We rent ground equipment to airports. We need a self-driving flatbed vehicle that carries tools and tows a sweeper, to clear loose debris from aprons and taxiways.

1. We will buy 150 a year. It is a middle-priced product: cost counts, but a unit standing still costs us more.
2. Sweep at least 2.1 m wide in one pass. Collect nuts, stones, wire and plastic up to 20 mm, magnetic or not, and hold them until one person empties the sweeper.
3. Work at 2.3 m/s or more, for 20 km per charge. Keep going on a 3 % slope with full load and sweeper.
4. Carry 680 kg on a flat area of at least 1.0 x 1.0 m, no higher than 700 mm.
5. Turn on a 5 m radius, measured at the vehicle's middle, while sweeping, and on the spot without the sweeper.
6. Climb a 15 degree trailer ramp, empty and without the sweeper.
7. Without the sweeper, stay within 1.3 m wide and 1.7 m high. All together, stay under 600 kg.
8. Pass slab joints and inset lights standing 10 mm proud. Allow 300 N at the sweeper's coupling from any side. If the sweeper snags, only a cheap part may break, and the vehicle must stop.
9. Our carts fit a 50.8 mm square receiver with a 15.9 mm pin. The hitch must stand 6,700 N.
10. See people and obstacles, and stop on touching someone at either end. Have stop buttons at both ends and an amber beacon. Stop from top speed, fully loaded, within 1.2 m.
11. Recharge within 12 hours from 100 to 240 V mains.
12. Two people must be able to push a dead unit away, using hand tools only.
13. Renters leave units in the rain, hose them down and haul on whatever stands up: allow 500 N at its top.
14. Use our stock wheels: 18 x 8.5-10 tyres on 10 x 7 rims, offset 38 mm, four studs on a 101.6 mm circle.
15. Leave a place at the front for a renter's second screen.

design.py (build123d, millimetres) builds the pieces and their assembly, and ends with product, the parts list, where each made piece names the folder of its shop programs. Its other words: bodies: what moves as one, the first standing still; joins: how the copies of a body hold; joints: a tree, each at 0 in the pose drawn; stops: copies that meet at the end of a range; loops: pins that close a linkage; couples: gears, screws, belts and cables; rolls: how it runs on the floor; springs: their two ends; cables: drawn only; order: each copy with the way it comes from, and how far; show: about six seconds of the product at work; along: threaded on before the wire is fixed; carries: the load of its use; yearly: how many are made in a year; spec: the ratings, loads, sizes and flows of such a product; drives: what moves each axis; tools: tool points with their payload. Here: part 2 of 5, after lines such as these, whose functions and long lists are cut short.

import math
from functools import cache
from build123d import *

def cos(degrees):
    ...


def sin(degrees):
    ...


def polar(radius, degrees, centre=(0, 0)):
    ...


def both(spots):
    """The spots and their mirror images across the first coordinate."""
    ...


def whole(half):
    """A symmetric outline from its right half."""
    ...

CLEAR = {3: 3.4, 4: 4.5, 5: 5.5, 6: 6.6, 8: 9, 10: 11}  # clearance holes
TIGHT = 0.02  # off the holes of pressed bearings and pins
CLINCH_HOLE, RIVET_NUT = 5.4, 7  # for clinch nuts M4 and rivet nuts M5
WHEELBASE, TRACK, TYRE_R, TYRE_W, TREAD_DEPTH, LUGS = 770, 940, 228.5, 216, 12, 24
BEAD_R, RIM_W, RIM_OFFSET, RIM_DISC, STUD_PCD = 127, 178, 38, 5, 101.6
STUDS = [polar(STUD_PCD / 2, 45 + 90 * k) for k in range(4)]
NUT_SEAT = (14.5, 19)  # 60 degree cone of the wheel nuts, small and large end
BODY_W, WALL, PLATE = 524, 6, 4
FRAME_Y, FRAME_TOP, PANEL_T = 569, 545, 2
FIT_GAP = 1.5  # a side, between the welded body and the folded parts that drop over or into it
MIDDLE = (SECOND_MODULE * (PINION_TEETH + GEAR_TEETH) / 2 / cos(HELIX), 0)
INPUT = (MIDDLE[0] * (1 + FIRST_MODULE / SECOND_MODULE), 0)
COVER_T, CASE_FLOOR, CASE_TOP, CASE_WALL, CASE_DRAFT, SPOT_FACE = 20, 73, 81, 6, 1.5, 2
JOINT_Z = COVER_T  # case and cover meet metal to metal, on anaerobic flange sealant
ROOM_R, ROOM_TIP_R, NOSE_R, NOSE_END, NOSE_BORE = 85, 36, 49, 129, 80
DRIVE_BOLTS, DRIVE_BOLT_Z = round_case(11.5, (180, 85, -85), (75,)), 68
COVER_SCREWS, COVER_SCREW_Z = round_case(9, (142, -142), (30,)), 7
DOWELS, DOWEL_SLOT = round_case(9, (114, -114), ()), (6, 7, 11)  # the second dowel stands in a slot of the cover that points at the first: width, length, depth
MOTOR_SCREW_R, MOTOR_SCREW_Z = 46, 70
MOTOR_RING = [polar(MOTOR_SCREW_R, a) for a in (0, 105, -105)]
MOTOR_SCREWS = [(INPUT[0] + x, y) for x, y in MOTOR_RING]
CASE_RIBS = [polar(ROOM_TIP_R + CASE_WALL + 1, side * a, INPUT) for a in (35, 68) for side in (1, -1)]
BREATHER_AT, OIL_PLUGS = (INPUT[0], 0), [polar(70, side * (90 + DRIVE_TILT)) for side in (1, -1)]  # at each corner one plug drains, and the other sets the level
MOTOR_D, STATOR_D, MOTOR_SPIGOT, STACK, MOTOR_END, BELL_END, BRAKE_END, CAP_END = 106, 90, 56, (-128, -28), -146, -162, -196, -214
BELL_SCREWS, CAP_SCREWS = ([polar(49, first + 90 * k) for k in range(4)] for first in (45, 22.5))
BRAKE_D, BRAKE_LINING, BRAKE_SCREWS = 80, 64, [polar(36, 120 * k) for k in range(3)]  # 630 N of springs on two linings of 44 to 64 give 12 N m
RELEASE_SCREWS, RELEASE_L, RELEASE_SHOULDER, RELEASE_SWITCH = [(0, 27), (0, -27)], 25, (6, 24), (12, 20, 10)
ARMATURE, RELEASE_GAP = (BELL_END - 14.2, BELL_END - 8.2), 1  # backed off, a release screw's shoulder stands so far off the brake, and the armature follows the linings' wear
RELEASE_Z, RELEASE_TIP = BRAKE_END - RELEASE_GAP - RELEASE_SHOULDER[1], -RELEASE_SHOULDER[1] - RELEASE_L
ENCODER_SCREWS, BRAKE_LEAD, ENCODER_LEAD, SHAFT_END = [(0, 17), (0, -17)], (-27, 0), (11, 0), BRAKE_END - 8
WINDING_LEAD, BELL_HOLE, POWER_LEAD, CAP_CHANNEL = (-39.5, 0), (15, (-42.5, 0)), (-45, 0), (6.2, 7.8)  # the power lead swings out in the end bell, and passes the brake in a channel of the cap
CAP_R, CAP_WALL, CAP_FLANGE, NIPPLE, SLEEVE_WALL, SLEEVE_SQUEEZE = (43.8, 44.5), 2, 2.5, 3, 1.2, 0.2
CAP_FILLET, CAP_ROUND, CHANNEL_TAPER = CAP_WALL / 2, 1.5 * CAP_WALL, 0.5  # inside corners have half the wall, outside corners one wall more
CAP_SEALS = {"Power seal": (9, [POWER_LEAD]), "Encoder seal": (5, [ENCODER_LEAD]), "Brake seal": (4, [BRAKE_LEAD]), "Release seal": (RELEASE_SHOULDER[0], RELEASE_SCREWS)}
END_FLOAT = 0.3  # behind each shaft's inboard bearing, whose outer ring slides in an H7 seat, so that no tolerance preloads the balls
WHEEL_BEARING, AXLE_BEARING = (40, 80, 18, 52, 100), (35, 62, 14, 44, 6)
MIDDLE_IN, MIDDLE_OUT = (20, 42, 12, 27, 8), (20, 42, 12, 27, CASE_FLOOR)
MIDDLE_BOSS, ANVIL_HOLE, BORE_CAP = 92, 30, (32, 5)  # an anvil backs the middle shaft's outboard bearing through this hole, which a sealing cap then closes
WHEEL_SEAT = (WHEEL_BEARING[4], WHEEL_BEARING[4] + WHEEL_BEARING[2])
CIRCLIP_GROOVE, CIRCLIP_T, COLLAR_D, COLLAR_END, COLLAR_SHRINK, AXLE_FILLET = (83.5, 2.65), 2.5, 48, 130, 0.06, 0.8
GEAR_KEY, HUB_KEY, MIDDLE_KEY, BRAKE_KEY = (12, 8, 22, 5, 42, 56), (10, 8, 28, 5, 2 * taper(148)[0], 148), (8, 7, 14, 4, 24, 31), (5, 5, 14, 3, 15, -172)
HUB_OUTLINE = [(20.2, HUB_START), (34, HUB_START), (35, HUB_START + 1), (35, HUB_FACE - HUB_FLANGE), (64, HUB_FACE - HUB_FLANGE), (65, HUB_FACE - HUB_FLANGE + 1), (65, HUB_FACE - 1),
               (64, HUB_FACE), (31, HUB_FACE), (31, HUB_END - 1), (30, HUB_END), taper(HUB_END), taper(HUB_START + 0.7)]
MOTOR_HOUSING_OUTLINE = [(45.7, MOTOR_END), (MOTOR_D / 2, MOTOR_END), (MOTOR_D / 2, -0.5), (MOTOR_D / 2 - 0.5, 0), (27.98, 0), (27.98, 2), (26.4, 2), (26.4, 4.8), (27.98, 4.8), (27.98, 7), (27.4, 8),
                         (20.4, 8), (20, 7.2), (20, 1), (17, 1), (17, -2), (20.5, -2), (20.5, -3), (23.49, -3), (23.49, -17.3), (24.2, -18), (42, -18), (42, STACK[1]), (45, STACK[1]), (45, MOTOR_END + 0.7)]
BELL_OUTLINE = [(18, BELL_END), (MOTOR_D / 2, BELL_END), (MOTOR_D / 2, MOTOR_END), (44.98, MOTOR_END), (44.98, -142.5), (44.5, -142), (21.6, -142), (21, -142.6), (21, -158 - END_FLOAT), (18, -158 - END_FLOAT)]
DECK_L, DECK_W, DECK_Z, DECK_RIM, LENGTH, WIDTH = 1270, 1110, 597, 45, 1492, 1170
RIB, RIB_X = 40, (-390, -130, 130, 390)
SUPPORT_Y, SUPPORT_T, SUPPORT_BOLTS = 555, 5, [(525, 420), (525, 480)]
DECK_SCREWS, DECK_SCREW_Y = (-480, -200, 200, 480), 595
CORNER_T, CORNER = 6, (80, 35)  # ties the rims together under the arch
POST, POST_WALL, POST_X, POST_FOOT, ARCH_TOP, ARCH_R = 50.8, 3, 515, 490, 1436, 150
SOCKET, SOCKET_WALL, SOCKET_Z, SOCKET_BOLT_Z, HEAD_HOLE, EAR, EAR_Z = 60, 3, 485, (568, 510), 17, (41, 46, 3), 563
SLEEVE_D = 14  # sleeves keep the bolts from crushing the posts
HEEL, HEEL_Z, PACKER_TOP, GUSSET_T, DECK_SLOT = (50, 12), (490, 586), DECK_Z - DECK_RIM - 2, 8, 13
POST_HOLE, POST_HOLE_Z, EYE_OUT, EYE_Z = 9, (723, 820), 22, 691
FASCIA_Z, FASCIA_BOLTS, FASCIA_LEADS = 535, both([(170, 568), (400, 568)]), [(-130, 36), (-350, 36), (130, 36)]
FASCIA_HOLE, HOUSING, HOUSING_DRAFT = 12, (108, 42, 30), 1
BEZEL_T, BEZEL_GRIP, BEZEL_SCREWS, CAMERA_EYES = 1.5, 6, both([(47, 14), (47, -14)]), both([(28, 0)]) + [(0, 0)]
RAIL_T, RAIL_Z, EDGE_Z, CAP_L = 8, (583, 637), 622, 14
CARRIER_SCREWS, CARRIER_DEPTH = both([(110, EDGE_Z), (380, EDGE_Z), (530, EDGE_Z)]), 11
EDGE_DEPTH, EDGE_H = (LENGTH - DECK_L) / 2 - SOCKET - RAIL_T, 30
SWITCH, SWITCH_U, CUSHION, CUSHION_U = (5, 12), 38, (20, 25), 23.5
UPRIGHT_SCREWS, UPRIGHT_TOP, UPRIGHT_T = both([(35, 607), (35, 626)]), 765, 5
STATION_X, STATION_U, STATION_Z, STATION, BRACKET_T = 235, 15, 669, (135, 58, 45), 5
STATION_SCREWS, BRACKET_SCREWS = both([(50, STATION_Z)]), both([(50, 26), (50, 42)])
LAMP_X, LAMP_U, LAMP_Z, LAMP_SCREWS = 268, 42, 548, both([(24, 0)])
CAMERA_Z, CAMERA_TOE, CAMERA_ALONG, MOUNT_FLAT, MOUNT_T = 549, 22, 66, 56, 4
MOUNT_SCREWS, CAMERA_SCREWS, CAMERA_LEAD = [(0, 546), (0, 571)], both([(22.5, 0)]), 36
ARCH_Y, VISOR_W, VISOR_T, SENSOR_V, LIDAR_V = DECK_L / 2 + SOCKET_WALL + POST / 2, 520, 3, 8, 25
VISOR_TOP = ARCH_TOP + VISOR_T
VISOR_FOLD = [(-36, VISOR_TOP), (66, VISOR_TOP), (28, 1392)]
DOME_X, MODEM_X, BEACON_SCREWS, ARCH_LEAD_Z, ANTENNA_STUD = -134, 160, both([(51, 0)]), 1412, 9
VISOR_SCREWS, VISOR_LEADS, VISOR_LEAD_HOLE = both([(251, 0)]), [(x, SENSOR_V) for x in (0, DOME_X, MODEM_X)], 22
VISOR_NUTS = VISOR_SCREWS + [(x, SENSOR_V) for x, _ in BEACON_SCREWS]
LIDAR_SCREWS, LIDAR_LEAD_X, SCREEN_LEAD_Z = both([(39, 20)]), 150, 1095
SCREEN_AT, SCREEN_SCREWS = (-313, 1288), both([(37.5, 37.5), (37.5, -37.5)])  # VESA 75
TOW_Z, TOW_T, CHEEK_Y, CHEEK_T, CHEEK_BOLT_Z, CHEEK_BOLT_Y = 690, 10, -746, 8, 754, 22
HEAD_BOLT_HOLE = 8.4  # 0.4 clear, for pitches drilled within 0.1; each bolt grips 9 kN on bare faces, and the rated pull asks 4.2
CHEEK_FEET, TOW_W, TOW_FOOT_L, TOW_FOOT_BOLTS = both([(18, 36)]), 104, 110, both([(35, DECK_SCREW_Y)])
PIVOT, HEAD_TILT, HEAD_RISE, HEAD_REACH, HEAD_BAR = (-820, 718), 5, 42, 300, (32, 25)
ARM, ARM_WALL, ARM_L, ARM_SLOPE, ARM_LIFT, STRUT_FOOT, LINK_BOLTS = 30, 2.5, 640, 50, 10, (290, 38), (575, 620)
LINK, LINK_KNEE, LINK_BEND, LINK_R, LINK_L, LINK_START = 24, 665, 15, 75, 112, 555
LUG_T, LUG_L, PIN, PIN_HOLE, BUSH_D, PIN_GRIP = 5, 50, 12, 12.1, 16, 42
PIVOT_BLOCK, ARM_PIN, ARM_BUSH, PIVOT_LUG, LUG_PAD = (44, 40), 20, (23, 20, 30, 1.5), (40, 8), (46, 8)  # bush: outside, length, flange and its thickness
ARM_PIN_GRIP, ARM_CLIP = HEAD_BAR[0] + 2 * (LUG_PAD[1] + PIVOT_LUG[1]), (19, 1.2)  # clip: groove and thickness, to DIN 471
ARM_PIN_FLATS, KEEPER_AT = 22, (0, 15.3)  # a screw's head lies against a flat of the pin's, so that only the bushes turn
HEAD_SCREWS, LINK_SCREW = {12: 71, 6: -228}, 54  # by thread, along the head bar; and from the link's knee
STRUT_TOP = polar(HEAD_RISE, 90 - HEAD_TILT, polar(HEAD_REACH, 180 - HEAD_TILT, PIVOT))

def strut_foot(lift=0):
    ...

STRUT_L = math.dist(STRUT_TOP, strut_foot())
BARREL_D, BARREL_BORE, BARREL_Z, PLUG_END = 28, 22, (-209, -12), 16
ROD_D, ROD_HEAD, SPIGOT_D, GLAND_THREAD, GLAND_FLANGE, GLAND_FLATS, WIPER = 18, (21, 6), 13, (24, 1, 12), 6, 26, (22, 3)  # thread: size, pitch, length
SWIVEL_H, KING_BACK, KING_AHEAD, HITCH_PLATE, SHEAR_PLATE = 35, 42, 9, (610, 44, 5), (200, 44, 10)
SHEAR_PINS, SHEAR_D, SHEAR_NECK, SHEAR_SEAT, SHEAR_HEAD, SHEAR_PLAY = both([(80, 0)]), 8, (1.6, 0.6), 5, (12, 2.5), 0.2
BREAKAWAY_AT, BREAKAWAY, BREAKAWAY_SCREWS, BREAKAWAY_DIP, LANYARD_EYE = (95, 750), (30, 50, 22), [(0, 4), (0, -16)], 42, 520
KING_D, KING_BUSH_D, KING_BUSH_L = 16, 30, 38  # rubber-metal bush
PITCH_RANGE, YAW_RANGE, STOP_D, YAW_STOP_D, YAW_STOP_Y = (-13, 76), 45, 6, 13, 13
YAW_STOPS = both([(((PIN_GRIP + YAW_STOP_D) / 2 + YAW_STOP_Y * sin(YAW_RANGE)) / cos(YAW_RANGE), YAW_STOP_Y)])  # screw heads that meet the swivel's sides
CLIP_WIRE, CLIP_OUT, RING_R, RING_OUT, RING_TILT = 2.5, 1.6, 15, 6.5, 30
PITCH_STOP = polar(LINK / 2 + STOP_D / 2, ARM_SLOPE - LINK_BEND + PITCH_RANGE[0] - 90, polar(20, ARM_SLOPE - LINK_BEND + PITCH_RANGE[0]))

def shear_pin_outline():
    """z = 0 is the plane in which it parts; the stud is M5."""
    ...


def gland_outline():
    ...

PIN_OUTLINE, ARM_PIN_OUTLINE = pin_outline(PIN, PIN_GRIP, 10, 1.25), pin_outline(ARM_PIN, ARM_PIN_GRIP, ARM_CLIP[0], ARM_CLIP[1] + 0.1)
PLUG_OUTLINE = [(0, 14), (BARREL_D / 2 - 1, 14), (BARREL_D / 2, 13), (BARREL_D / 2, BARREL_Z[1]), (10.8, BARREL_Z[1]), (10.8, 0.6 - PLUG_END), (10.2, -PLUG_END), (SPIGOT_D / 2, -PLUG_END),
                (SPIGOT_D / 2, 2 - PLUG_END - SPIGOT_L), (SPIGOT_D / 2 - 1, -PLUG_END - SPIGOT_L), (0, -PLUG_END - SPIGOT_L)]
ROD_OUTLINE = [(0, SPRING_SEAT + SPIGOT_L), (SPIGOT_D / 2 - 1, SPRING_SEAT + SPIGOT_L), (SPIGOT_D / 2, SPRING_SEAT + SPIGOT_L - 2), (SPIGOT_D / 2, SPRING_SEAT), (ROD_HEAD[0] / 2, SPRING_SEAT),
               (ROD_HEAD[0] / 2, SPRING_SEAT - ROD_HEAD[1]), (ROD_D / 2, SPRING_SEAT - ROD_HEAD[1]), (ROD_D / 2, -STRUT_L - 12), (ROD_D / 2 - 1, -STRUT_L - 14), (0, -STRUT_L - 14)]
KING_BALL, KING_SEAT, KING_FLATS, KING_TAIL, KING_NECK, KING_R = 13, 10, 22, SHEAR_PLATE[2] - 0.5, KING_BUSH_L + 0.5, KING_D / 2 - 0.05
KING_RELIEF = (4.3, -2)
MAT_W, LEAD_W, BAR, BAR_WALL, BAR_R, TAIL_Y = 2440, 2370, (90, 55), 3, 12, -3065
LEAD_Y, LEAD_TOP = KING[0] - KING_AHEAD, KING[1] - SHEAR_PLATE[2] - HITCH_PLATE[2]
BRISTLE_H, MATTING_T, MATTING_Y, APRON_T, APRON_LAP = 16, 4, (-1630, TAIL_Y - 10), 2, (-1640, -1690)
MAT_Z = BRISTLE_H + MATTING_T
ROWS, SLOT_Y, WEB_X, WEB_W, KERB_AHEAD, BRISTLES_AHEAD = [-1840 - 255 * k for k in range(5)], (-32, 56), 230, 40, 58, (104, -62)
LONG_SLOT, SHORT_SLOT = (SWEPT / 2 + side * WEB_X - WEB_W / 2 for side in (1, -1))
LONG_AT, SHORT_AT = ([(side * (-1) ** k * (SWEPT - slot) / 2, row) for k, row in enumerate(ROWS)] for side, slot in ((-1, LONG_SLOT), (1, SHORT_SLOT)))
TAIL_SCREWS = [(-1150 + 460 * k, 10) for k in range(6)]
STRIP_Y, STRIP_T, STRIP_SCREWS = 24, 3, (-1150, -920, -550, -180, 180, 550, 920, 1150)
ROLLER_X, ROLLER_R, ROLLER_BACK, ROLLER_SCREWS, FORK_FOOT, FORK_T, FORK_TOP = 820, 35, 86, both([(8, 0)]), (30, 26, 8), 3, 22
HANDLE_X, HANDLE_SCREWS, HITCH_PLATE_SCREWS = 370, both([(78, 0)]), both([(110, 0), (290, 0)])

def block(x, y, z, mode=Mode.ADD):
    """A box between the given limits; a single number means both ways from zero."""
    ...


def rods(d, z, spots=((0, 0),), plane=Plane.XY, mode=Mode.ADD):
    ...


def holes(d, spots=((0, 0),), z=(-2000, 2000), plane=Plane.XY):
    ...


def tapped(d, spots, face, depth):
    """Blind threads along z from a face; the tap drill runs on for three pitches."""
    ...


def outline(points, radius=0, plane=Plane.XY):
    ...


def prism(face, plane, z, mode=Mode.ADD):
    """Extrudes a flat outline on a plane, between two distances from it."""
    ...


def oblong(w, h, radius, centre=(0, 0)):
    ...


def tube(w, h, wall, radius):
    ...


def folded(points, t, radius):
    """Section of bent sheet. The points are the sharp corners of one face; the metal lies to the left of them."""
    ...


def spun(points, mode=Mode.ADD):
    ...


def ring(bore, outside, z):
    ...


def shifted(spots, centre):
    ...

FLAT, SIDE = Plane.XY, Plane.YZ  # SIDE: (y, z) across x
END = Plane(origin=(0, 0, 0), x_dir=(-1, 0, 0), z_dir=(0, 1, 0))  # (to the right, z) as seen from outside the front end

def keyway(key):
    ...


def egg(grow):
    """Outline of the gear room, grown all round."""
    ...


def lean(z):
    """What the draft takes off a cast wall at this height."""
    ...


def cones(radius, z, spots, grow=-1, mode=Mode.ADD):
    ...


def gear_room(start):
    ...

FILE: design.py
def case_casting(stock=0):
    """The gear case as it leaves the sand, with this much stock on the joint face and the nose."""
    start = JOINT_Z - stock
    with BuildPart() as p:
        loft([Pos(0, 0, z) * egg(CASE_WALL - lean(z)) for z in (start, CASE_TOP)], ruled=True)
        fillet(p.edges().group_by(Axis.Z)[-1], 5)
        cones(NOSE_R + lean(NOSE_END), (CASE_FLOOR, NOSE_END + stock), [(0, 0)])
        cones(30, (CASE_FLOOR, MIDDLE_BOSS), [MIDDLE])
        fillet([e for e in p.faces().filter_by(Plane.XY).filter_by_position(Axis.Z, CASE_TOP - 0.1, CASE_TOP + 0.1)[0].inner_wires().edges()], 3)
        cones(13, (start, DRIVE_BOLT_Z + SPOT_FACE), DRIVE_BOLTS)
        cones(8.5, (start, MOTOR_SCREW_Z + SPOT_FACE), MOTOR_SCREWS)
        cones(8, (start, 66), COVER_SCREWS + DOWELS)
        cones(6, (start, CASE_FLOOR), CASE_RIBS)
        add(gear_room(start), mode=Mode.SUBTRACT)
    return p.part


def seat(bearing, spot, floor, mouth, tight=TIGHT):
    """A bearing's bore with its lead-in, and a relief that keeps the inner ring off the floor."""
    r, way = (bearing[1] - tight) / 2, math.copysign(1, floor - mouth)
    section = outline([(0, mouth), (r + 0.6, mouth), (r, mouth + 0.6 * way), (r, floor), (r - 3, floor), (r - 3, floor + way), (0, floor + way)], plane=Plane.XZ)
    revolve(Pos(*spot) * section, Axis((*spot, 0), (0, 0, 1)), mode=Mode.SUBTRACT)


def make_gear_case():
    clip, shoulder = WHEEL_SEAT
    with BuildPart() as p:
        add(case_casting())
        seat(WHEEL_BEARING, (0, 0), shoulder, CASE_FLOOR)
        holes(CIRCLIP_GROOVE[0], z=(clip - CIRCLIP_GROOVE[1], clip))
        holes(56, z=(shoulder, NOSE_END))
        spun([(0, NOSE_END - 8), (31, NOSE_END - 8), (31, NOSE_END - 0.6), (31.6, NOSE_END), (0, NOSE_END)], Mode.SUBTRACT)  # shaft seal 48 x 62 x 8
        seat(MIDDLE_OUT, MIDDLE, CASE_FLOOR + MIDDLE_OUT[2], CASE_FLOOR)
        holes(ANVIL_HOLE, [MIDDLE], (CASE_FLOOR, MIDDLE_BOSS))
        holes(BORE_CAP[0], [MIDDLE], (MIDDLE_BOSS - BORE_CAP[1], MIDDLE_BOSS))
        with Locations((*MIDDLE, MIDDLE_BOSS)):
            Cone(BORE_CAP[0] / 2, BORE_CAP[0] / 2 + 0.6, 0.6, align=(Align.CENTER, Align.CENTER, Align.MAX), mode=Mode.SUBTRACT)
        holes(CLEAR[10], DRIVE_BOLTS)
        holes(18, DRIVE_BOLTS, (DRIVE_BOLT_Z, 100))
        holes(CLEAR[6], MOTOR_SCREWS)
        holes(11, MOTOR_SCREWS, (MOTOR_SCREW_Z, 100))
        tapped(6, COVER_SCREWS, JOINT_Z, 14)
        holes(6, DOWELS, (JOINT_Z, JOINT_Z + 11))
        holes(5.8, DOWELS, (JOINT_Z, JOINT_Z + 12))
        holes(10, [BREATHER_AT, *OIL_PLUGS], (CASE_FLOOR - 1, 100))
        holes(16, [BREATHER_AT, *OIL_PLUGS], (CASE_TOP - SPOT_FACE, 100))
    return p.part


def cover_corners():
    upper = [polar(MOTOR_SCREW_R, a, INPUT) for a in (35, 68)] + [DRIVE_BOLTS[3], DRIVE_BOLTS[1], DOWELS[0], COVER_SCREWS[0]]
    return [MOTOR_SCREWS[0], *upper, DRIVE_BOLTS[0], *((x, -y) for x, y in reversed(upper))]


def make_gear_cover():
    with BuildPart() as p:
        with BuildSketch():
            Polygon(*cover_corners(), align=None)
            offset(amount=13)
        extrude(amount=COVER_T)
        seat(AXLE_BEARING, (0, 0), AXLE_BEARING[4] - END_FLOAT, COVER_T, 0)
        seat(MIDDLE_IN, MIDDLE, MIDDLE_IN[4] - END_FLOAT, COVER_T, 0)
        holes(MOTOR_SPIGOT, [INPUT])
        with Locations((*INPUT, 0)):
            Cone(MOTOR_SPIGOT / 2 + 0.6, MOTOR_SPIGOT / 2, 0.6, align=(Align.CENTER, Align.CENTER, Align.MIN), mode=Mode.SUBTRACT)
        holes(CLEAR[10], DRIVE_BOLTS)
        holes(CLEAR[6], MOTOR_SCREWS + COVER_SCREWS)
        holes(11, COVER_SCREWS, (0, COVER_SCREW_Z))
        holes(6, DOWELS[:1])
        prism(oblong(*DOWEL_SLOT[:2], DOWEL_SLOT[0] / 2, DOWELS[1]), FLAT, (COVER_T - DOWEL_SLOT[2], COVER_T), Mode.SUBTRACT)
    return p.part


def make_motor_housing():
    with BuildPart() as p:
        spun(MOTOR_HOUSING_OUTLINE)
        tapped(6, MOTOR_RING, 0, -12)
        tapped(4, BELL_SCREWS, MOTOR_END, 13)
    return p.part


def make_end_bell():
    with BuildPart() as p:
        spun(BELL_OUTLINE)
        holes(CLEAR[4], BELL_SCREWS)
        holes(4, BRAKE_SCREWS + CAP_SCREWS)
        holes(BELL_HOLE[0], BELL_HOLE[1:])
    return p.part


def cap_section(radius, channel, blend, z):
    """The round wall and the power lead's channel, blended into each other."""
    with BuildSketch(Plane.XY.offset(z)) as shape:
        Circle(radius)
        add(oblong(2 * channel + 10, 2 * channel, channel, (POWER_LEAD[0] + 5, 0)))
        fillet(shape.vertices().filter_by(lambda v: v.X < 0 and abs(math.hypot(v.X, v.Y) - radius) < 0.001), blend)
    return shape.sketch.faces()[0]


def motor_cap_outside():
    shoulder = BELL_END - CAP_FLANGE
    with BuildPart() as p:
        loft([cap_section(CAP_R[0], CAP_CHANNEL[1] - CHANNEL_TAPER, CAP_FILLET, CAP_END), cap_section(CAP_R[1], CAP_CHANNEL[1], CAP_FILLET, shoulder)], ruled=True)
        fillet(p.edges().group_by(Axis.Z)[0], CAP_ROUND)
        rods(MOTOR_D + 10, (shoulder, BELL_END))
        fillet(p.faces().filter_by(Plane.XY).sort_by(Axis.Z)[1].inner_wires().edges(), CAP_FILLET)
        spun([(MOTOR_D / 2 - 0.08, shoulder - CAP_FILLET), (MOTOR_D, shoulder - CAP_FILLET), (MOTOR_D, BELL_END), (MOTOR_D / 2, BELL_END)], Mode.SUBTRACT)
        for d, spots in CAP_SEALS.values():
            with Locations(*((*spot, CAP_END - NIPPLE) for spot in spots)):
                Cone(d / 2 + SLEEVE_WALL + 1.1, d / 2 + SLEEVE_WALL + 1.3, NIPPLE + CAP_ROUND, align=(Align.CENTER, Align.CENTER, Align.MIN))
            fillet(p.edges(Select.NEW), CAP_FILLET)
    return p.part


def make_motor_cap():
    """Has screws of its own, and clears the heads of the end bell's. Leads and release screws slide in rubber seals in its nipples"""
    floor = CAP_END + CAP_WALL
    with BuildPart() as room:
        loft([cap_section(CAP_R[0] - CAP_WALL, CAP_CHANNEL[0] - CHANNEL_TAPER, CAP_ROUND, floor), cap_section(CAP_R[1] - CAP_WALL, CAP_CHANNEL[0], CAP_ROUND, BELL_END)], ruled=True)
        fillet(room.edges().group_by(Axis.Z)[0], CAP_FILLET)
    with BuildPart() as p:
        add(motor_cap_outside())
        add(room.part, mode=Mode.SUBTRACT)
        holes(CLEAR[4], CAP_SCREWS)
        for k in range(len(BELL_SCREWS)):
            prism(Rot(0, 0, 45 + 90 * k) * oblong(20, 8.4, 3, (CAP_R[1] + 10.8, 0)), FLAT, (BELL_END - 2 * CAP_FLANGE, BELL_END), Mode.SUBTRACT)
        for d, spots in CAP_SEALS.values():
            r = d / 2 + SLEEVE_WALL - SLEEVE_SQUEEZE
            with Locations(*((*spot, floor + CAP_FILLET) for spot in spots)):
                Cone(r - 0.1, r, CAP_FILLET + CAP_WALL + NIPPLE, align=(Align.CENTER, Align.CENTER, Align.MAX), mode=Mode.SUBTRACT)
    return p.part


def make_cap_seal(d):
    with BuildPart() as p:
        ring(d, d + 2 * SLEEVE_WALL + 0.1, (-NIPPLE, CAP_WALL))
        ring(d, d + 2 * SLEEVE_WALL + 2, (-NIPPLE - 1, -NIPPLE))
    return p.part


def make_release_screw():
    """Its thread draws the armature back once its shoulder bears on the brake. With the end panel off, two turns by hand on each of a brake's two screws
    open it, and the robot can be pushed; it won't drive until they are backed off"""
    with BuildPart() as p:
        rods(4, (RELEASE_TIP, 0))
        rods(RELEASE_SHOULDER[0], (-RELEASE_SHOULDER[1], 0))
        rods(8, (0, 5))
        prism(outline(whole([(3, 1), (10, 6), (10, 11), (6, 11), (2, 4)]), 1), SIDE, (-1, 1))
    return p.part


def make_hub():
    with BuildPart() as p:
        spun(HUB_OUTLINE)
        keyway(HUB_KEY)
        holes(12.5, STUDS)
    return p.part


def make_stator():
    with BuildPart() as p:
        ring(53, STATOR_D - 0.06, STACK)
        ring(56, 82, (STACK[0] - 8, STACK[1] + 8))
        with PolarLocations(27, 12):
            block(1.2, 1.2, STACK, Mode.SUBTRACT)
    return p.part


def make_rotor():
    with BuildPart() as p:
        ring(24, 52, STACK)
    return p.part


def make_brake():
    """The release switch on its back feels the armature, and is closed only while the brake grips; the coil's cores leave in its lead"""
    with BuildPart() as p:
        ring(27, BRAKE_D, (BRAKE_END, BELL_END))
        prism(oblong(*RELEASE_SWITCH[:2], 2, BRAKE_LEAD), FLAT, (BRAKE_END - RELEASE_SWITCH[2], BRAKE_END))
        holes(BRAKE_LINING + 1, z=(ARMATURE[1], BELL_END - 3.8))
        holes(CLEAR[4], BRAKE_SCREWS)
        holes(3, ENCODER_SCREWS, (BRAKE_END, BRAKE_END + 7))
        holes(CLEAR[4], RELEASE_SCREWS, (BRAKE_END, ARMATURE[0]))
        holes(4, RELEASE_SCREWS, ARMATURE)
    return p.part


def make_brake_disc():
    with BuildPart() as p:
        ring(15, 25, (BELL_END - 19, BELL_END - 1))
        ring(24, BRAKE_LINING, (BELL_END - 8, BELL_END - 4))
        keyway(BRAKE_KEY)
    return p.part


def make_encoder():
    with BuildPart() as p:
        prism(oblong(30, 42, 12), FLAT, (BRAKE_END - 12, BRAKE_END))
        holes(19, z=(BRAKE_END - 9, BRAKE_END))
        holes(CLEAR[3], ENCODER_SCREWS)
    return p.part


def make_ring(bore, outside, z):
    with BuildPart() as p:
        ring(bore, outside, z)
    return p.part


def make_outer_ring(bearing):
    return make_ring(bearing[3] + 0.6, bearing[1], (0, bearing[2]))


def make_inner_ring(bearing):
    with BuildPart() as p:
        ring(bearing[0], bearing[3], (0, bearing[2]))
        if bearing == WHEEL_BEARING:
            fillet(p.edges().filter_by(GeomType.CIRCLE).group_by(SortBy.RADIUS)[0], 1.1)
    return p.part


def make_circlip():
    """DIN 472, for the wheel bearing's bore."""
    r = CIRCLIP_GROOVE[0] / 2
    with BuildPart() as p:
        rods(2 * r, (0, CIRCLIP_T))
        holes(2 * r - 11, [(1.5, 0)])
        eyes = [polar(r - 5, a) for a in (12, -12)]
        rods(7.5, (0, CIRCLIP_T), eyes)
        holes(3, eyes)
        block((0, r), 5, (0, CIRCLIP_T), Mode.SUBTRACT)
    return p.part


def make_seal(bore, outside, width):
    """Double-lip shaft seal; the lips press on the shaft."""
    r, out = bore / 2 - 0.2, outside / 2
    with BuildPart() as p:
        spun([(out, 0), (out, width), (r, width), (r, width - 1), (r + 1.2, width - 2), (r, 2), (r + 1, 1), (r + 2.5, 1), (r + 2.5, width - 2), (out - 2, width - 2), (out - 2, 0)])
    return p.part


def make_bore_cap():
    """Rubber-coated steel cup for an H8 bore, open toward the oil"""
    d, width = BORE_CAP
    with BuildPart() as p:
        rods(d, (0, width))
        chamfer(p.edges().sort_by(Axis.Z)[0], 0.4)
        holes(d - 4, z=(0, width - 1.5))
    return p.part


def make_o_ring():
    with BuildPart() as p:
        Torus(27.2, 1)
    return p.part


def make_plug(height):
    with BuildPart() as p:
        rods(10, (-6, 0))
        extrude(Face(Wire.make_polygon([polar(7.5, 60 * k) for k in range(6)])), 4, dir=(0, 0, 1))
        rods(10, (0, height))
    return p.part


def make_stud():
    with BuildPart() as p:
        spun([(0, -4), (9, -4), (9, 0), (6.28, 0), (6.28, 11), (6, 11), (6, 32), (5, 33), (0, 33)])
    return p.part


def nut_cone(top=0, mode=Mode.ADD):
    """The wheel nuts' seat; z = 0 is the disc's outer face."""
    small, large = NUT_SEAT
    depth = (large - small) / 2 / math.tan(math.radians(30))
    with Locations((0, 0, -depth)):
        Cone(small / 2, large / 2 + top * math.tan(math.radians(30)), depth + top, align=(Align.CENTER, Align.CENTER, Align.MIN), mode=mode)


def make_wheel_nut():
    with BuildPart() as p:
        nut_cone(1)
        hexagon(21, (1, 13))
        holes(12)
    return p.part


def make_rim():
    """Drop-centre rim; z is outboard from the tyre's middle."""
    w, r = RIM_W / 2, BEAD_R
    well = [(r + 17, -w - 9), (r + 17, -w), (r, -w), (r, -w + 22), (r - 7, -w + 30), (r - 7, -12), (r - 20, -2), (r - 20, 40), (r - 7, 52), (r - 7, w - 28), (r, w - 22), (r, w), (r + 17, w), (r + 17, w + 9)]
    disc = [(31.25, -RIM_OFFSET), (72, -RIM_OFFSET), (88, -RIM_OFFSET + 10), (r - 9, -RIM_OFFSET + 10)]
    with BuildPart() as p:
        revolve(Plane.XZ * folded(well, 3, 2), Axis.Z)
        revolve(Plane.XZ * folded(disc, RIM_DISC, 5), Axis.Z)
        holes(NUT_SEAT[0], STUDS)
        with Locations(*((x, y, RIM_DISC - RIM_OFFSET) for x, y in STUDS)):
            nut_cone(mode=Mode.SUBTRACT)
        with Locations(Pos(r - 17, 0, 46) * Rot(0, -35, 0)):
            rods(9, (-1, 30))  # valve
    return p.part


def make_tyre():
    """Chevron tread; z is the axle."""
    w, crown = TYRE_W / 2, TYRE_R - TREAD_DEPTH

    def carcass(bore, wall):
        half = [(RIM_W / 2 - wall, bore), (RIM_W / 2 - wall, BEAD_R + 19), (w - 1 - wall, BEAD_R + 32), (w - 1 - wall, crown - wall)]
        with BuildSketch(Plane.XZ) as section:
            Polygon(*((r, z) for z, r in whole(half)), align=None)
            fillet(section.vertices().group_by(Axis.X)[2] + section.vertices().group_by(Axis.X)[3], 30 - wall)
        return section.sketch.faces()[0]

    def lug(way):
        shoulder = [(crown - 8, 0), (TYRE_R + 9, 0), (TYRE_R + 9, 35), (TYRE_R - 6, w - 16), (crown - 6, w + 0.5), (crown - 36, w + 0.5), (crown - 38, w - 5), (crown - 15, w - 15)]
        blocks = []
        for plan in ([(-6, -7), (-17, 6), (12, 40), (28, 28)], [(16, 45), (34, 72), (41, w + 5), (66, w + 5), (57, 64), (32, 33)]):
            with BuildPart() as one:
                prism(outline([(a, way * b) for a, b in plan]), SIDE, (100, 300))
                rods(2 * TYRE_R, (-TYRE_W, TYRE_W), mode=Mode.INTERSECT)
                if blocks:
                    prism(outline([(r, way * z) for r, z in shoulder]), Plane.XZ.rotated((0, 0, 13)), (-80, 80), Mode.INTERSECT)
                else:
                    holes(2 * crown - 10)
            blocks += one.solids()
        return blocks

    with BuildPart() as p:
        revolve(carcass(BEAD_R - 2.6, 0), Axis.Z)  # the beads are stretched onto the rim
        revolve(carcass(BEAD_R - 5, 11), Axis.Z, mode=Mode.SUBTRACT)
        right, left = lug(1), lug(-1)
        add([Rot(0, 0, 360 * (k + half) / LUGS + 3) * s for k in range(LUGS) for half, blocks in ((0, right), (0.5, left)) for s in blocks], clean=False)
    return p.part

# Deck and end rails

def make_deck():
    x, y, rim = DECK_W / 2, DECK_L / 2, -DECK_RIM
    with BuildPart() as p:
        prism(folded([(x, rim), (x, 0), (-x, 0), (-x, rim)], PLATE, 5), END, (10 - y, y - 10))
        prism(folded([(y, rim), (y, 0), (-y, 0), (-y, rim)], PLATE, 5), SIDE, (10 - x, x - 10))
        holes(CLEAR[8], [(a, end * DECK_SCREW_Y) for a in DECK_SCREWS for end in (1, -1)] + [(x, -y) for x, y in TOW_FOOT_BOLTS])
        holes(CLEAR[8], shifted(FASCIA_BOLTS + MOUNT_SCREWS[1:], (0, -DECK_Z)), plane=END)
        holes(CLEAR[10], both([(POST_X, SOCKET_BOLT_Z[0] - DECK_Z)]), plane=END)
    return p.part


def make_deck_corner():
    with BuildPart() as p:
        block(CORNER[0] / 2, CORNER[1] / 2, (-CORNER_T / 2, CORNER_T / 2))
    return p.part


def make_deck_rib():
    with BuildPart() as p:
        prism(tube(RIB, RIB, 3, 6), END, (5 - SUPPORT_Y, SUPPORT_Y - 5))
    return p.part


def make_deck_support():
    """Straddles the body and carries one end of the deck; y runs outward from its web."""
    top, wall, t = DECK_Z - PLATE, BODY_W / 2 + FIT_GAP, SUPPORT_T
    web = [(wall + 18, FRAME_TOP), (wall + 18, 510), (wall + 14, 510), (wall + 14, 390), (322, 390), (345, 490), (530, 540), (530, top - 14)]
    with BuildPart() as p:
        prism(outline(whole(web)), END, (0, t))
        prism(folded([(60, top), (0, top), (0, top - 20)], t, 6), SIDE, (-530, 530))
        flange = folded([(wall + 20, t), (wall, t), (wall, -55)], t, 6)
        prism(flange, FLAT, (390, 510))
        prism(mirror(flange, SIDE, mode=Mode.PRIVATE), FLAT, (390, 510))
        holes(CLEAR[10], shifted(SUPPORT_BOLTS, (-SUPPORT_Y, 0)), plane=SIDE)
        for spot in shifted([(x, DECK_SCREW_Y) for x in DECK_SCREWS] + TOW_FOOT_BOLTS, (0, -SUPPORT_Y)):  # the deck is slid back against the heels
            prism(oblong(CLEAR[8], DECK_SLOT, CLEAR[8] / 2, spot), FLAT, (top - t, top), Mode.SUBTRACT)
    return p.part


def heel_plate(top, t, hole):
    with BuildPart() as p:
        prism(oblong(HEEL[0], top - HEEL_Z[0], 2, (0, (top + HEEL_Z[0]) / 2)), FLAT, (0, t))
        holes(hole, [(0, z) for z in SOCKET_BOLT_Z if z < top])
    return p.part


def make_post_heel():
    """Lies behind the deck's rim, and is tapped for both bolts of a post"""
    return heel_plate(HEEL_Z[1], HEEL[1], 10)


def make_heel_packer():
    """Fills the gap between heel and socket under the deck's rim"""
    return heel_plate(PACKER_TOP, PLATE, CLEAR[10])


def make_post_gusset():
    """Welded to a heel, and to web and flange of the front deck support"""
    web, heel, top = SUPPORT_Y + SUPPORT_T, DECK_L / 2 - PLATE - HEEL[1], DECK_Z - PLATE - SUPPORT_T
    with BuildPart() as p:
        prism(outline([(web, 535), (heel, HEEL_Z[0]), (heel, top), (web + 7, top), (web, top - 7)]), FLAT, (-GUSSET_T / 2, GUSSET_T / 2))
    return p.part


def make_shim():
    """Fills the gap between a support's flange and the wall; the fitter takes 1, 1.5 or 2 mm"""
    (_, low), (_, high) = SUPPORT_BOLTS
    with BuildPart() as p:
        prism(oblong(44, high - low + 50, 3), FLAT, (0, FIT_GAP))
        holes(CLEAR[10], [(0, (high - low) / 2), (0, (low - high) / 2)])
    return p.part


def make_fascia():
    half = POST_X - SOCKET / 2
    with BuildPart() as p:
        prism(folded([(SOCKET, DECK_Z), (0, DECK_Z), (0, FASCIA_Z)], PLATE, 5), SIDE, (-half, half))
        holes(CLEAR[8], FASCIA_BOLTS, plane=END)
        holes(4, MOUNT_SCREWS, plane=END)
        holes(FASCIA_HOLE, FASCIA_LEADS)
        holes(5, shifted(BRACKET_SCREWS, (-STATION_X, 0)))
    return p.part


def make_socket():
    """Leaves a post 3 mm of room. The bolts' heads pass through its outer wall, and draw the post against the inner."""
    bolts = [(0, z - SOCKET_Z) for z in SOCKET_BOLT_Z]
    with BuildPart() as p:
        prism(tube(SOCKET, SOCKET, SOCKET_WALL, 6), FLAT, (0, DECK_Z - SOCKET_Z))
        holes(CLEAR[10], bolts, (-SOCKET, 0), END)
        holes(HEAD_HOLE, bolts, (0, SOCKET), END)
    return p.part


def make_socket_ear():
    """Reaches from a socket round the deck's corner, and centres the end rail."""
    long, high, t = EAR
    x = DECK_W / 2 + 1 + t
    with BuildPart() as p:
        prism(folded([(x, 12 - long), (x, 12), (POST_X + SOCKET / 2, 12)], t, t), FLAT, (-high / 2, high / 2))
    return p.part


def make_rail():
    with BuildPart() as p:
        prism(oblong(DECK_W + 10, RAIL_Z[1] - RAIL_Z[0], 4, (0, sum(RAIL_Z) / 2)), FLAT, (0, RAIL_T))
        holes(6, UPRIGHT_SCREWS)
        holes(5, CARRIER_SCREWS)
    return p.part


def make_lamp_tab():
    with BuildPart() as p:
        prism(oblong(86, 62, 3, (0, PLATE + 31 - LAMP_U)), FLAT, (-PLATE, 0))
        holes(CLEAR[5], LAMP_SCREWS)
        holes(10)
    return p.part


def make_edge_carrier():
    """C rail that takes the rubber edge's foot; its section is (u, z)."""
    half = [(13, 0), (13, CARRIER_DEPTH), (6, CARRIER_DEPTH), (6, 9), (10.5, 9), (10.5, 2.5)]
    with BuildPart() as p:
        prism(outline([(u, z) for z, u in whole(half)], 0.5), SIDE, (CAP_L - WIDTH / 2, WIDTH / 2 - CAP_L))
        holes(CLEAR[5], shifted(CARRIER_SCREWS, (0, -EDGE_Z)), plane=END)
    return p.part


def edge_nose(start):
    with BuildSketch() as shape:
        Polygon((start, -EDGE_H / 2), (EDGE_DEPTH, -EDGE_H / 2), (EDGE_DEPTH, EDGE_H / 2), (start, EDGE_H / 2), align=None)
        fillet(shape.vertices().group_by(Axis.X)[-1], 12)
    return shape.sketch.faces()[0]


def make_rubber_edge():
    with BuildPart() as p:
        with BuildSketch(SIDE):
            add(edge_nose(CARRIER_DEPTH))
            Polygon(*((u, z) for z, u in whole([(10.3, 6), (10.3, 9), (5.8, 9), (5.8, CARRIER_DEPTH)])), align=None)
            add(oblong(*SWITCH, 2, (SWITCH_U, 0)), mode=Mode.SUBTRACT)
            add(oblong(*CUSHION, 4, (CUSHION_U, 0)), mode=Mode.SUBTRACT)
        extrude(amount=WIDTH / 2 - CAP_L, both=True)
    return p.part


def make_switch_strip():
    with BuildPart() as p:
        prism(oblong(*SWITCH, 2, (SWITCH_U, 0)), SIDE, (3 - WIDTH / 2, WIDTH / 2 - 3))
    return p.part


def make_edge_cap():
    with BuildPart() as p:
        prism(edge_nose(0), SIDE, (0, CAP_L))
        prism(oblong(SWITCH[0] + 0.4, SWITCH[1] + 0.4, 2, (SWITCH_U, 0)), SIDE, (0, CAP_L - 2.5), Mode.SUBTRACT)
        prism(oblong(CUSHION[0], CUSHION[1] - 4, 4, (CUSHION_U - 1, 0)), SIDE, (0, CAP_L - 4), Mode.SUBTRACT)
        prism(oblong(17, 4, 2), END, (0, SWITCH_U), Mode.SUBTRACT)  # the lead's way out
    return p.part


def make_rail_cover():
    with BuildPart() as p:
        prism(outline([(0, -39), (0, 0), (RAIL_T + 4, 0), (RAIL_T + 4, 3), (-3, 3), (-3, -39)]), SIDE, (0, 290))
        fillet(p.edges().filter_by(Axis.X).group_by(Axis.Z)[-1].sort_by(Axis.Y)[0], 3)
    return p.part


def standing_plate(width, top, lip, t):
    """A plate on the rail's inner face, with a lip turned outward."""
    prism(folded([(0, DECK_Z + 1), (0, top - t), (lip, top - t)], t, t if t < TOW_T else 2 * t), SIDE, (-width / 2, width / 2))


def make_upright():
    with BuildPart() as p:
        standing_plate(112, UPRIGHT_TOP, 18, UPRIGHT_T)
        holes(CLEAR[6], UPRIGHT_SCREWS, plane=END)
        holes(5.5, both([(10, 655), (30, 655)]), plane=END)
    return p.part


def make_station_bracket():
    """Stands on the fascia, and keeps the stop button behind the safety edge's travel. The inner holes in its foot lie 3 mm from the bend, so they are drilled after folding."""
    back, top, half = STATION_U - BRACKET_T, STATION_Z + STATION[1] / 2 + 2 * BRACKET_T + 1, STATION[0] / 2 + 0.5
    with BuildPart() as p:
        prism(folded([(back + 24, top), (back, top), (back, DECK_Z), (SOCKET - 7, DECK_Z)], BRACKET_T, BRACKET_T), SIDE, (-half, half))
        holes(CLEAR[5], BRACKET_SCREWS, (DECK_Z, DECK_Z + BRACKET_T))
        holes(CLEAR[4], STATION_SCREWS, plane=END)
    return p.part


def cheek_feet():
    """(x, y) of the bolts that hold both cheeks on the tow shelf, from the cheeks' middle."""
    return [(side * (HEAD_BAR[0] / 2 + out), along) for side in (1, -1) for along, out in CHEEK_FEET]


def make_tow_shelf():
    middle = -CHEEK_Y - DECK_L / 2 - SOCKET
    with BuildPart() as p:
        standing_plate(TOW_W, TOW_Z, 30, TOW_T)
        prism(oblong(280, 60, 10, (0, middle + 3)), FLAT, (TOW_Z - TOW_T, TOW_Z))
        holes(CLEAR[6], UPRIGHT_SCREWS[2:], plane=END)
        holes(CLEAR[8], shifted(cheek_feet(), (0, middle)))
        holes(CLEAR[4], shifted(BREAKAWAY_SCREWS, (BREAKAWAY_AT[0], BREAKAWAY_AT[1] - DECK_L / 2 - SOCKET)))
    return p.part


def make_tow_foot():
    """Leads the hitch's moment into the deck support"""
    heel = DECK_L / 2 + SOCKET - TOW_T
    with BuildPart() as p:
        block(TOW_W / 2, (heel - TOW_FOOT_L, heel), (0, TOW_T))
        fillet(p.edges().filter_by(Axis.Z).group_by(Axis.Y)[0], 10)
        holes(CLEAR[8], TOW_FOOT_BOLTS)
    return p.part


def wing(side):
    """Place of a camera on its mount: z is the way it looks."""
    y = MOUNT_T + CAMERA_ALONG * sin(CAMERA_TOE)
    return Pos(side * (MOUNT_FLAT / 2 + CAMERA_ALONG * cos(CAMERA_TOE)), y, 0) * Rot(0, 0, side * CAMERA_TOE) * END.location * Rot(0, 0, 90 + 90 * side)


def make_camera_mount():
    tip = polar(124, CAMERA_TOE, (MOUNT_FLAT / 2, MOUNT_T))
    with BuildPart() as p:
        prism(folded([tip, (MOUNT_FLAT / 2, MOUNT_T), (-MOUNT_FLAT / 2, MOUNT_T), (-tip[0], tip[1])], MOUNT_T, MOUNT_T), FLAT, (-32, 32))
        holes(CLEAR[4], shifted(MOUNT_SCREWS, (0, -CAMERA_Z)), plane=END)
        for side in (1, -1):
            holes(CLEAR[3], CAMERA_SCREWS, (-5, 5), Plane(wing(side)))
            holes(8, [(CAMERA_LEAD, 0), (0, 0)], (-5, 5), Plane(wing(side)))  # for the lead and the housing's gate scar
    return p.part


def housing_form(inset=0):
    with BuildPart() as p:
        extrude(Pos(0, 0, HOUSING[2]) * oblong(HOUSING[0] - 2 * inset, HOUSING[1] - 2 * inset, 12 - inset), inset - HOUSING[2], taper=HOUSING_DRAFT)
        fillet(p.edges().group_by(Axis.Z)[0], 1.5 if inset else 4.5)
    return p.part


def housing_outside():
    """The bosses for the bezel's screws are cored from behind"""
    with BuildPart() as p:
        add(housing_form())
        with Locations(*BEZEL_SCREWS):
            Cone(2.6, 2.3, HOUSING[2] - BEZEL_GRIP, align=(Align.CENTER, Align.CENTER, Align.MIN), mode=Mode.SUBTRACT)
    return p.part


def make_camera_housing():
    with BuildPart() as p:
        add(housing_form())
        add(housing_form(3), mode=Mode.SUBTRACT)
        with Locations(*((x, y, 2) for x, y in BEZEL_SCREWS)):
            Cone(4, 3.7, HOUSING[2] - 2, align=(Align.CENTER, Align.CENTER, Align.MIN))
        add(housing_outside(), mode=Mode.INTERSECT)
        holes(2.3, BEZEL_SCREWS)
        holes(CLEAR[3], CAMERA_SCREWS)
        holes(8, [(CAMERA_LEAD, 0)])
    return p.part


def make_camera_bezel():
    with BuildPart() as p:
        prism(oblong(*HOUSING[:2], 12), FLAT, (0, BEZEL_T))
        holes(20, CAMERA_EYES)
        holes(CLEAR[3], BEZEL_SCREWS)
    return p.part


# Arch

def make_arch():
    top = ARCH_TOP - POST / 2
    with BuildPart() as p:
        with BuildLine(Plane.XZ):
            FilletPolyline((POST_X, POST_FOOT), (POST_X, top), (-POST_X, top), (-POST_X, POST_FOOT), radius=ARCH_R)
        sweep(Pos(POST_X, 0, POST_FOOT) * tube(POST, POST, POST_WALL, 6))
        holes(SLEEVE_D + 0.2, both([(POST_X, z) for z in SOCKET_BOLT_Z]), plane=END)
        holes(VISOR_LEAD_HOLE, VISOR_LEADS, (top, ARCH_TOP))
        holes(RIVET_NUT, VISOR_NUTS, (top, ARCH_TOP))
        holes(POST_HOLE, [(0, z) for z in POST_HOLE_Z], (-POST_X, POST_X), SIDE)
        holes(14, [(LIDAR_LEAD_X, 0)], (top - POST, top))
        holes(16, [(0, SCREEN_LEAD_Z)], (-POST_X, POST - POST_X), SIDE)
    return p.part


def make_post_sleeve():
    """Its welds are dressed flush with the post."""
    return make_ring(CLEAR[10], SLEEVE_D, (-POST / 2, POST / 2))


def make_post_eye():
    """Tie-down eye on the left post; another on the tow arm guides the lanyard."""
    with BuildPart() as p:
        with BuildSketch():
            Circle(14)
            Rectangle(EYE_OUT, 16, align=(Align.MAX, Align.CENTER))
        extrude(amount=PLATE / 2, both=True)
        holes(18)
    return p.part


def make_visor():
    """Comes off with the antennas, whose nuts and plugs lie inside the crossbar."""
    with BuildPart() as p:
        prism(folded(shifted(VISOR_FOLD[::-1], (0, -VISOR_TOP)), VISOR_T, 3), SIDE, (-VISOR_W / 2, VISOR_W / 2))
        for d, spots in ((12.5, [(DOME_X, 0), (MODEM_X, 0)]), (CLEAR[5], BEACON_SCREWS), (12, [(0, 0)])):  # antenna studs M12 x 1
            holes(d, shifted(spots, (0, SENSOR_V)), (-VISOR_T, 0))
        holes(CLEAR[5], VISOR_SCREWS)
    return p.part


def make_visor_cheek():
    (_, _), (nose, _), (foot, low) = VISOR_FOLD
    with BuildPart() as p:
        prism(outline([(POST / 2, 0), (POST / 2, low - VISOR_TOP), (foot, low - VISOR_TOP), (nose - 8, (low - VISOR_TOP) * 8 / (nose - foot)), (nose - 7, -4), (nose - 12, 0)]), FLAT, (0, 3))
    return p.part


def make_lidar_plate():
    with BuildPart() as p:
        prism(oblong(150, 78, 8, (0, 20 - LIDAR_V)), FLAT, (0, PLATE))
        holes(4, LIDAR_SCREWS)
    return p.part


def make_screen_plate():
    """Fills the arch's upper left corner; drawn as seen from behind."""
    edge, top = -POST_X - POST / 2 + 5, ARCH_TOP - 5
    with BuildPart() as p:
        with BuildSketch() as shape:
            Polygon((edge, 1076), (-395, 1076), (-358, 1172), (-210, 1172), (-210, top), (edge, top), align=None)
            corner = shape.vertices().sort_by_distance((edge, top, 0))
            fillet(corner[1:], 14)
            fillet(shape.vertices().sort_by_distance((edge, top, 0))[0], ARCH_R + POST / 2 - 5)
            with Locations((-383, 1206), (-343, 1206), (-303, 1206), (-475, 1102)):
                SlotOverall(16, 8, rotation=90, mode=Mode.SUBTRACT)  # for cable ties
        extrude(amount=3)
        holes(CLEAR[4], shifted(SCREEN_SCREWS, SCREEN_AT))
        holes(5, [(-484, 1226), (-484, 1165)])
    return p.part


# Tow hitch

HEAD = Pos(0, *PIVOT) * Rot(-HEAD_TILT, 0, 0)  # y forward along the head bar
ARM_AT = Pos(0, *PIVOT) * Rot(ARM_SLOPE, 0, 0)  # -y down the arm
STRUT = Pos(0, *STRUT_TOP) * Rot(math.degrees(math.atan2(strut_foot()[0] - STRUT_TOP[0], STRUT_TOP[1] - strut_foot()[1])), 0, 0)  # -z down the strut


def make_tow_cheek():
    """Its rows of holes set the hitch's height."""
    with BuildPart() as p:
        prism(folded([(0, 78), (0, 0), (52, 0)], CHEEK_T, 15), Plane.XZ, (-33, 33))
        holes(CLEAR[8], [(out, along) for along, out in CHEEK_FEET])
        holes(HEAD_BOLT_HOLE, both([(CHEEK_BOLT_Y, CHEEK_BOLT_Z - TOW_Z + rise) for rise in (-32, -16, 0)]), plane=SIDE)
    return p.part


def make_head_bar():
    bolts = [(HEAD.inverse() * Pos(0, CHEEK_Y + along, CHEEK_BOLT_Z)).position for along in (CHEEK_BOLT_Y, -CHEEK_BOLT_Y)]
    with BuildPart() as p:
        prism(oblong(*HEAD_BAR, 2), END, (28 - HEAD_REACH, 110))
        holes(HEAD_BOLT_HOLE, [(b.Y, b.Z - HEAD_RISE) for b in bolts], plane=SIDE)
        for d, along in HEAD_SCREWS.items():
            holes(d, [(0, along)])
    return p.part


def lug_plate(width, t, hole):
    with BuildPart() as p:
        with BuildSketch():
            Circle(width / 2)
            Rectangle(width, LUG_L, align=(Align.CENTER, Align.MIN))
        extrude(amount=t / 2, both=True)
        holes(hole)
    return p.part


def make_lug():
    return lug_plate(30, LUG_T, PIN_HOLE)


def make_pivot_lug():
    with BuildPart() as p:
        add(lug_plate(*PIVOT_LUG, ARM_PIN))
        holes(5, [KEEPER_AT])
    return p.part


def make_lug_pad():
    """Sets a pivot lug out from the head bar."""
    with BuildPart() as p:
        block(LUG_PAD[0] / 2, HEAD_BAR[1] / 2, (-LUG_PAD[1] / 2, LUG_PAD[1] / 2))
    return p.part


def make_pivot_block():
    """Welded across the arm's top end; it carries the two bushes."""
    width, side = PIVOT_BLOCK
    with BuildPart() as p:
        prism(oblong(side, side, 3), SIDE, (-width / 2, width / 2))
        holes(ARM_BUSH[0] - TIGHT, plane=SIDE)
    return p.part


def make_arm_bush():
    outside, length, flange, t = ARM_BUSH
    with BuildPart() as p:
        ring(ARM_PIN, outside, (-length, 0))
        ring(ARM_PIN, flange, (0, t))
    return p.part


def make_tow_arm():
    with BuildPart() as p:
        prism(tube(ARM, ARM, ARM_WALL, 5), END, (-ARM_L, -PIVOT_BLOCK[1] / 2))
        holes(CLEAR[6], [(-along, 0) for along in LINK_BOLTS], plane=SIDE)
    return p.part


LINK_TOP = Rot(-LINK_BEND, 0, 0) * Pos(0, -LINK_SCREW, LINK / 2)


def make_tow_link():
    """Bolted into the arm's end; its origin is its knee."""
    with BuildPart() as p:
        with BuildLine(SIDE):
            FilletPolyline((LINK_KNEE - LINK_START, 0), (0, 0), polar(LINK_L + 13, 180 - LINK_BEND), radius=LINK_R)
        sweep(END.offset(LINK_KNEE - LINK_START) * oblong(LINK, LINK, 2))
        holes(CLEAR[6], [(LINK_KNEE - along, 0) for along in LINK_BOLTS], plane=SIDE)
        holes(BUSH_D - TIGHT, [polar(LINK_L, 180 - LINK_BEND)], plane=SIDE)
        holes(6, z=(-LINK, 0), plane=Plane(LINK_TOP))
    return p.part


def make_pivot_pin():
    with BuildPart() as p:
        spun(PIN_OUTLINE)
    return p.part


def make_arm_pin():
    with BuildPart() as p:
        spun(ARM_PIN_OUTLINE)
        block(ARM_PIN_FLATS / 2, ARM_PIN, 2 * ARM_PIN_GRIP, Mode.INTERSECT)
    return p.part


def make_arm_clip():
    groove, t = ARM_CLIP
    with BuildPart() as p:
        rods(groove + 4, (0, t), [(-0.6, 0)])
        eyes = [polar(groove / 2 + 2, a) for a in (14, -14)]
        rods(4.4, (0, t), eyes)
        holes(groove)
        holes(2, eyes)
        block((0, groove), 1.5, (0, t), Mode.SUBTRACT)
    return p.part


def make_ring_pin():
    """Pulled by hand, once its R-clip is out."""
    r = PIN_OUTLINE[4][0]
    with BuildPart() as p:
        spun([(0, 10), (4, 10), (5, 9), (5, 3), *PIN_OUTLINE[1:5], (r, -PIN_GRIP - 6), (r - 1.5, -PIN_GRIP - 9), (0, -PIN_GRIP - 9)])
        holes(CLIP_WIRE + 0.3, [(0, -PIN_GRIP - CLIP_OUT)], plane=SIDE)
        with Locations(Pos(0, 0, RING_OUT) * Rot(RING_TILT, 0, 0) * Pos(0, RING_R, 0)):
            Torus(RING_R, 1.5)
    return p.part


def make_r_clip(d):
    """The straight leg lies in the pin's cross hole, and the waved leg springs over the pin."""
    r, flank = d / 2, 35
    peak = (r + CLIP_WIRE / 2) / cos(flank)
    low = peak - (r + 1) * math.tan(math.radians(flank))
    with BuildPart() as p:
        with BuildLine():
            FilletPolyline((-r - 9, 0), (r + 22, 0), (r + 22, 14), (r + 10, 14), (r + 1, low), (0, peak), (-r - 1, low), (-r - 8, low + 4), radius=3.5)
        with BuildSketch(SIDE.offset(-r - 9)):
            Circle(CLIP_WIRE / 2)
        sweep()
    return p.part


def make_strut_barrel():
    """Holds the spring in grease; nothing slides in its bore."""
    size, pitch, length = GLAND_THREAD
    with BuildPart() as p:
        ring(BARREL_BORE, BARREL_D, BARREL_Z)
        holes(size, z=(BARREL_Z[0], BARREL_Z[0] + length))
        holes(size - pitch, z=(BARREL_Z[0], BARREL_Z[0] + length + 3 * pitch))
    return p.part


def make_strut_plug():
    """Welded all round, it shuts the barrel's top against rain. Its spigot guides the spring, and meets the rod's at full lift."""
    with BuildPart() as p:
        spun(PLUG_OUTLINE)
        holes(BUSH_D - TIGHT, plane=SIDE)
    return p.part


def make_strut_rod():
    """Its head rests on the gland. It is bare and ground, since paint would scrape off"""
    with BuildPart() as p:
        spun(ROD_OUTLINE)
        holes(PIN_HOLE, [(0, -STRUT_L)], plane=SIDE)
    return p.part


def make_strut_gland():
    """Screwed into the barrel, it guides the rod over 50 mm and carries the wiper"""
    with BuildPart() as p:
        spun(gland_outline())
        block(GLAND_FLATS / 2, BARREL_D, STRUT_L, Mode.INTERSECT)
    return p.part


def make_swivel():
    with BuildPart() as p:
        prism(oblong(PIN_GRIP, 96, 3, (0, -16)), FLAT, (-SWIVEL_H / 2, SWIVEL_H / 2))
        prism(oblong(LINK + 1, 80, 5, (0, 19)), FLAT, (-SWIVEL_H, SWIVEL_H), Mode.SUBTRACT)
        holes(KING_BUSH_D - 2 * TIGHT, [(0, -KING_BACK)])
        holes(PIN_HOLE, plane=SIDE)
        holes(STOP_D - TIGHT, [PITCH_STOP], plane=SIDE)
    return p.part


def make_king_bush():
    with BuildPart() as p:
        ring(KING_D, KING_BUSH_D, (-SWIVEL_H / 2, SWIVEL_H / 2))
        ring(KING_D, 2 * KING_SEAT, (-KING_BUSH_L / 2, KING_BUSH_L / 2))
    return p.part


def make_king_pin():
    """Its shoulder stands on the shear plate, so that the bush turns freely under the ball. The tail is M10 x 1, and a spanner takes the ball's two flats."""
    centre = KING_NECK + math.sqrt(KING_BALL ** 2 - KING_SEAT ** 2)
    with BuildPart() as p:
        spun([(0, -KING_TAIL), (4.4, -KING_TAIL), (5, 0.6 - KING_TAIL), (5, KING_RELIEF[1]), KING_RELIEF, (KING_RELIEF[0], 0), (KING_R, 0), (KING_R, KING_NECK), (0, KING_NECK)])
        with BuildSketch(Plane.XZ):
            with BuildLine():
                Polyline((0, centre + KING_BALL), (0, KING_NECK), (KING_SEAT, KING_NECK))
                ThreePointArc((KING_SEAT, KING_NECK), (KING_BALL, centre), (0, centre + KING_BALL))
            make_face()
        revolve(axis=Axis.Z)
        block(KING_FLATS / 2, 2 * KING_BALL, 100, Mode.INTERSECT)
    return p.part


# Sweeping mat

FORK_SPOTS = both(shifted(ROLLER_SCREWS, (ROLLER_X, 0)))
LEAD_NUTS = [Pos(*spot) for spot in [(x, -STRIP_Y) for x in STRIP_SCREWS] + FORK_SPOTS + shifted(HITCH_PLATE_SCREWS, (0, KING_AHEAD))]
TAIL_NUTS = [*(Pos(*spot) for spot in [(x, STRIP_Y) for x in STRIP_SCREWS] + FORK_SPOTS), *(Pos(*spot, -BAR[1]) * Rot(180, 0, 0) for spot in TAIL_SCREWS),
             *(Pos(x, -BAR[0] / 2, z) * Rot(90, 0, 0) for x, z in both(shifted(HANDLE_SCREWS, (HANDLE_X, -BAR[1] / 2))))]


def mat_bar(length, rivet_nuts):
    """Origin in the middle of its top face."""
    prism(Pos(0, -BAR[1] / 2) * tube(*BAR, BAR_WALL, BAR_R), SIDE, (-length / 2, length / 2))
    with Locations(*rivet_nuts):
        Hole(RIVET_NUT / 2, 2 * BAR_WALL)


def make_leading_bar():
    with BuildPart() as p:
        mat_bar(LEAD_W, LEAD_NUTS)
        holes(SHEAR_HEAD[0] + 2, shifted(SHEAR_PINS, (0, KING_AHEAD)), (-2 * BAR_WALL, 0))
    return p.part


def make_trailing_bar():
    with BuildPart() as p:
        mat_bar(MAT_W, TAIL_NUTS)
    return p.part


def make_bar_plug():
    with BuildPart() as p:
        prism(oblong(*BAR, BAR_R), SIDE, (0, 3))
        prism(tube(BAR[0] - 2 * BAR_WALL, BAR[1] - 2 * BAR_WALL, 2, BAR_R - BAR_WALL), SIDE, (-14, 0))
    return p.part


def make_hitch_plate():
    """Screwed to the leading bar, which hangs by it on the heads of the shear pins."""
    with BuildPart() as p:
        prism(oblong(*HITCH_PLATE[:2], 5), FLAT, (0, HITCH_PLATE[2]))
        holes(CLEAR[5], HITCH_PLATE_SCREWS)
        holes(SHEAR_D, SHEAR_PINS)
    return p.part


def make_shear_plate():
    """Carries the king pin and the yaw stops, and stays on the arm when the pins shear."""
    with BuildPart() as p:
        prism(oblong(*SHEAR_PLATE[:2], 5), FLAT, (0, SHEAR_PLATE[2]))
        holes(CLEAR[5], SHEAR_PINS)
        holes(SHEAR_D, SHEAR_PINS, (0, SHEAR_SEAT))
        holes(8, YAW_STOPS)
        holes(10)
    return p.part


def make_shear_pin():
    """Its nut clamps the upper half alone, so the neck has no preload. When it parts, that half stays in its plate, and the head drops into the plugged bar"""
    with BuildPart() as p:
        spun(shear_pin_outline())
    return p.part


def make_clamp_strip():
    with BuildPart() as p:
        block(LEAD_W / 2 - 5, 8, (0, STRIP_T))
        holes(CLEAR[5], [(x, 0) for x in STRIP_SCREWS])
    return p.part


def make_matting():
    """Coated polyester belting. Debris that the bristles stir up passes through its slots; y runs from the robot's middle."""
    with BuildPart() as p:
        block(MAT_W / 2, MATTING_Y, (0, MATTING_T))
        with BuildSketch():
            for length, spots in ((LONG_SLOT, LONG_AT), (SHORT_SLOT, SHORT_AT)):
                with Locations(*shifted(spots, (0, sum(SLOT_Y) / 2))):
                    RectangleRounded(length, SLOT_Y[1] - SLOT_Y[0], 4)
        extrude(amount=MATTING_T, mode=Mode.SUBTRACT)
        holes(CLEAR[5], shifted(TAIL_SCREWS, (0, TAIL_Y)))
    return p.part


APRON_DROP, APRON_BROW = MAT_Z - LEAD_TOP, -47
APRON_SLOPE = math.degrees(math.atan2(-APRON_DROP, LEAD_Y + APRON_BROW - APRON_LAP[0]))
APRON_FACE = Pos(0, APRON_BROW, 0) * Rot(APRON_SLOPE, 0, 0)
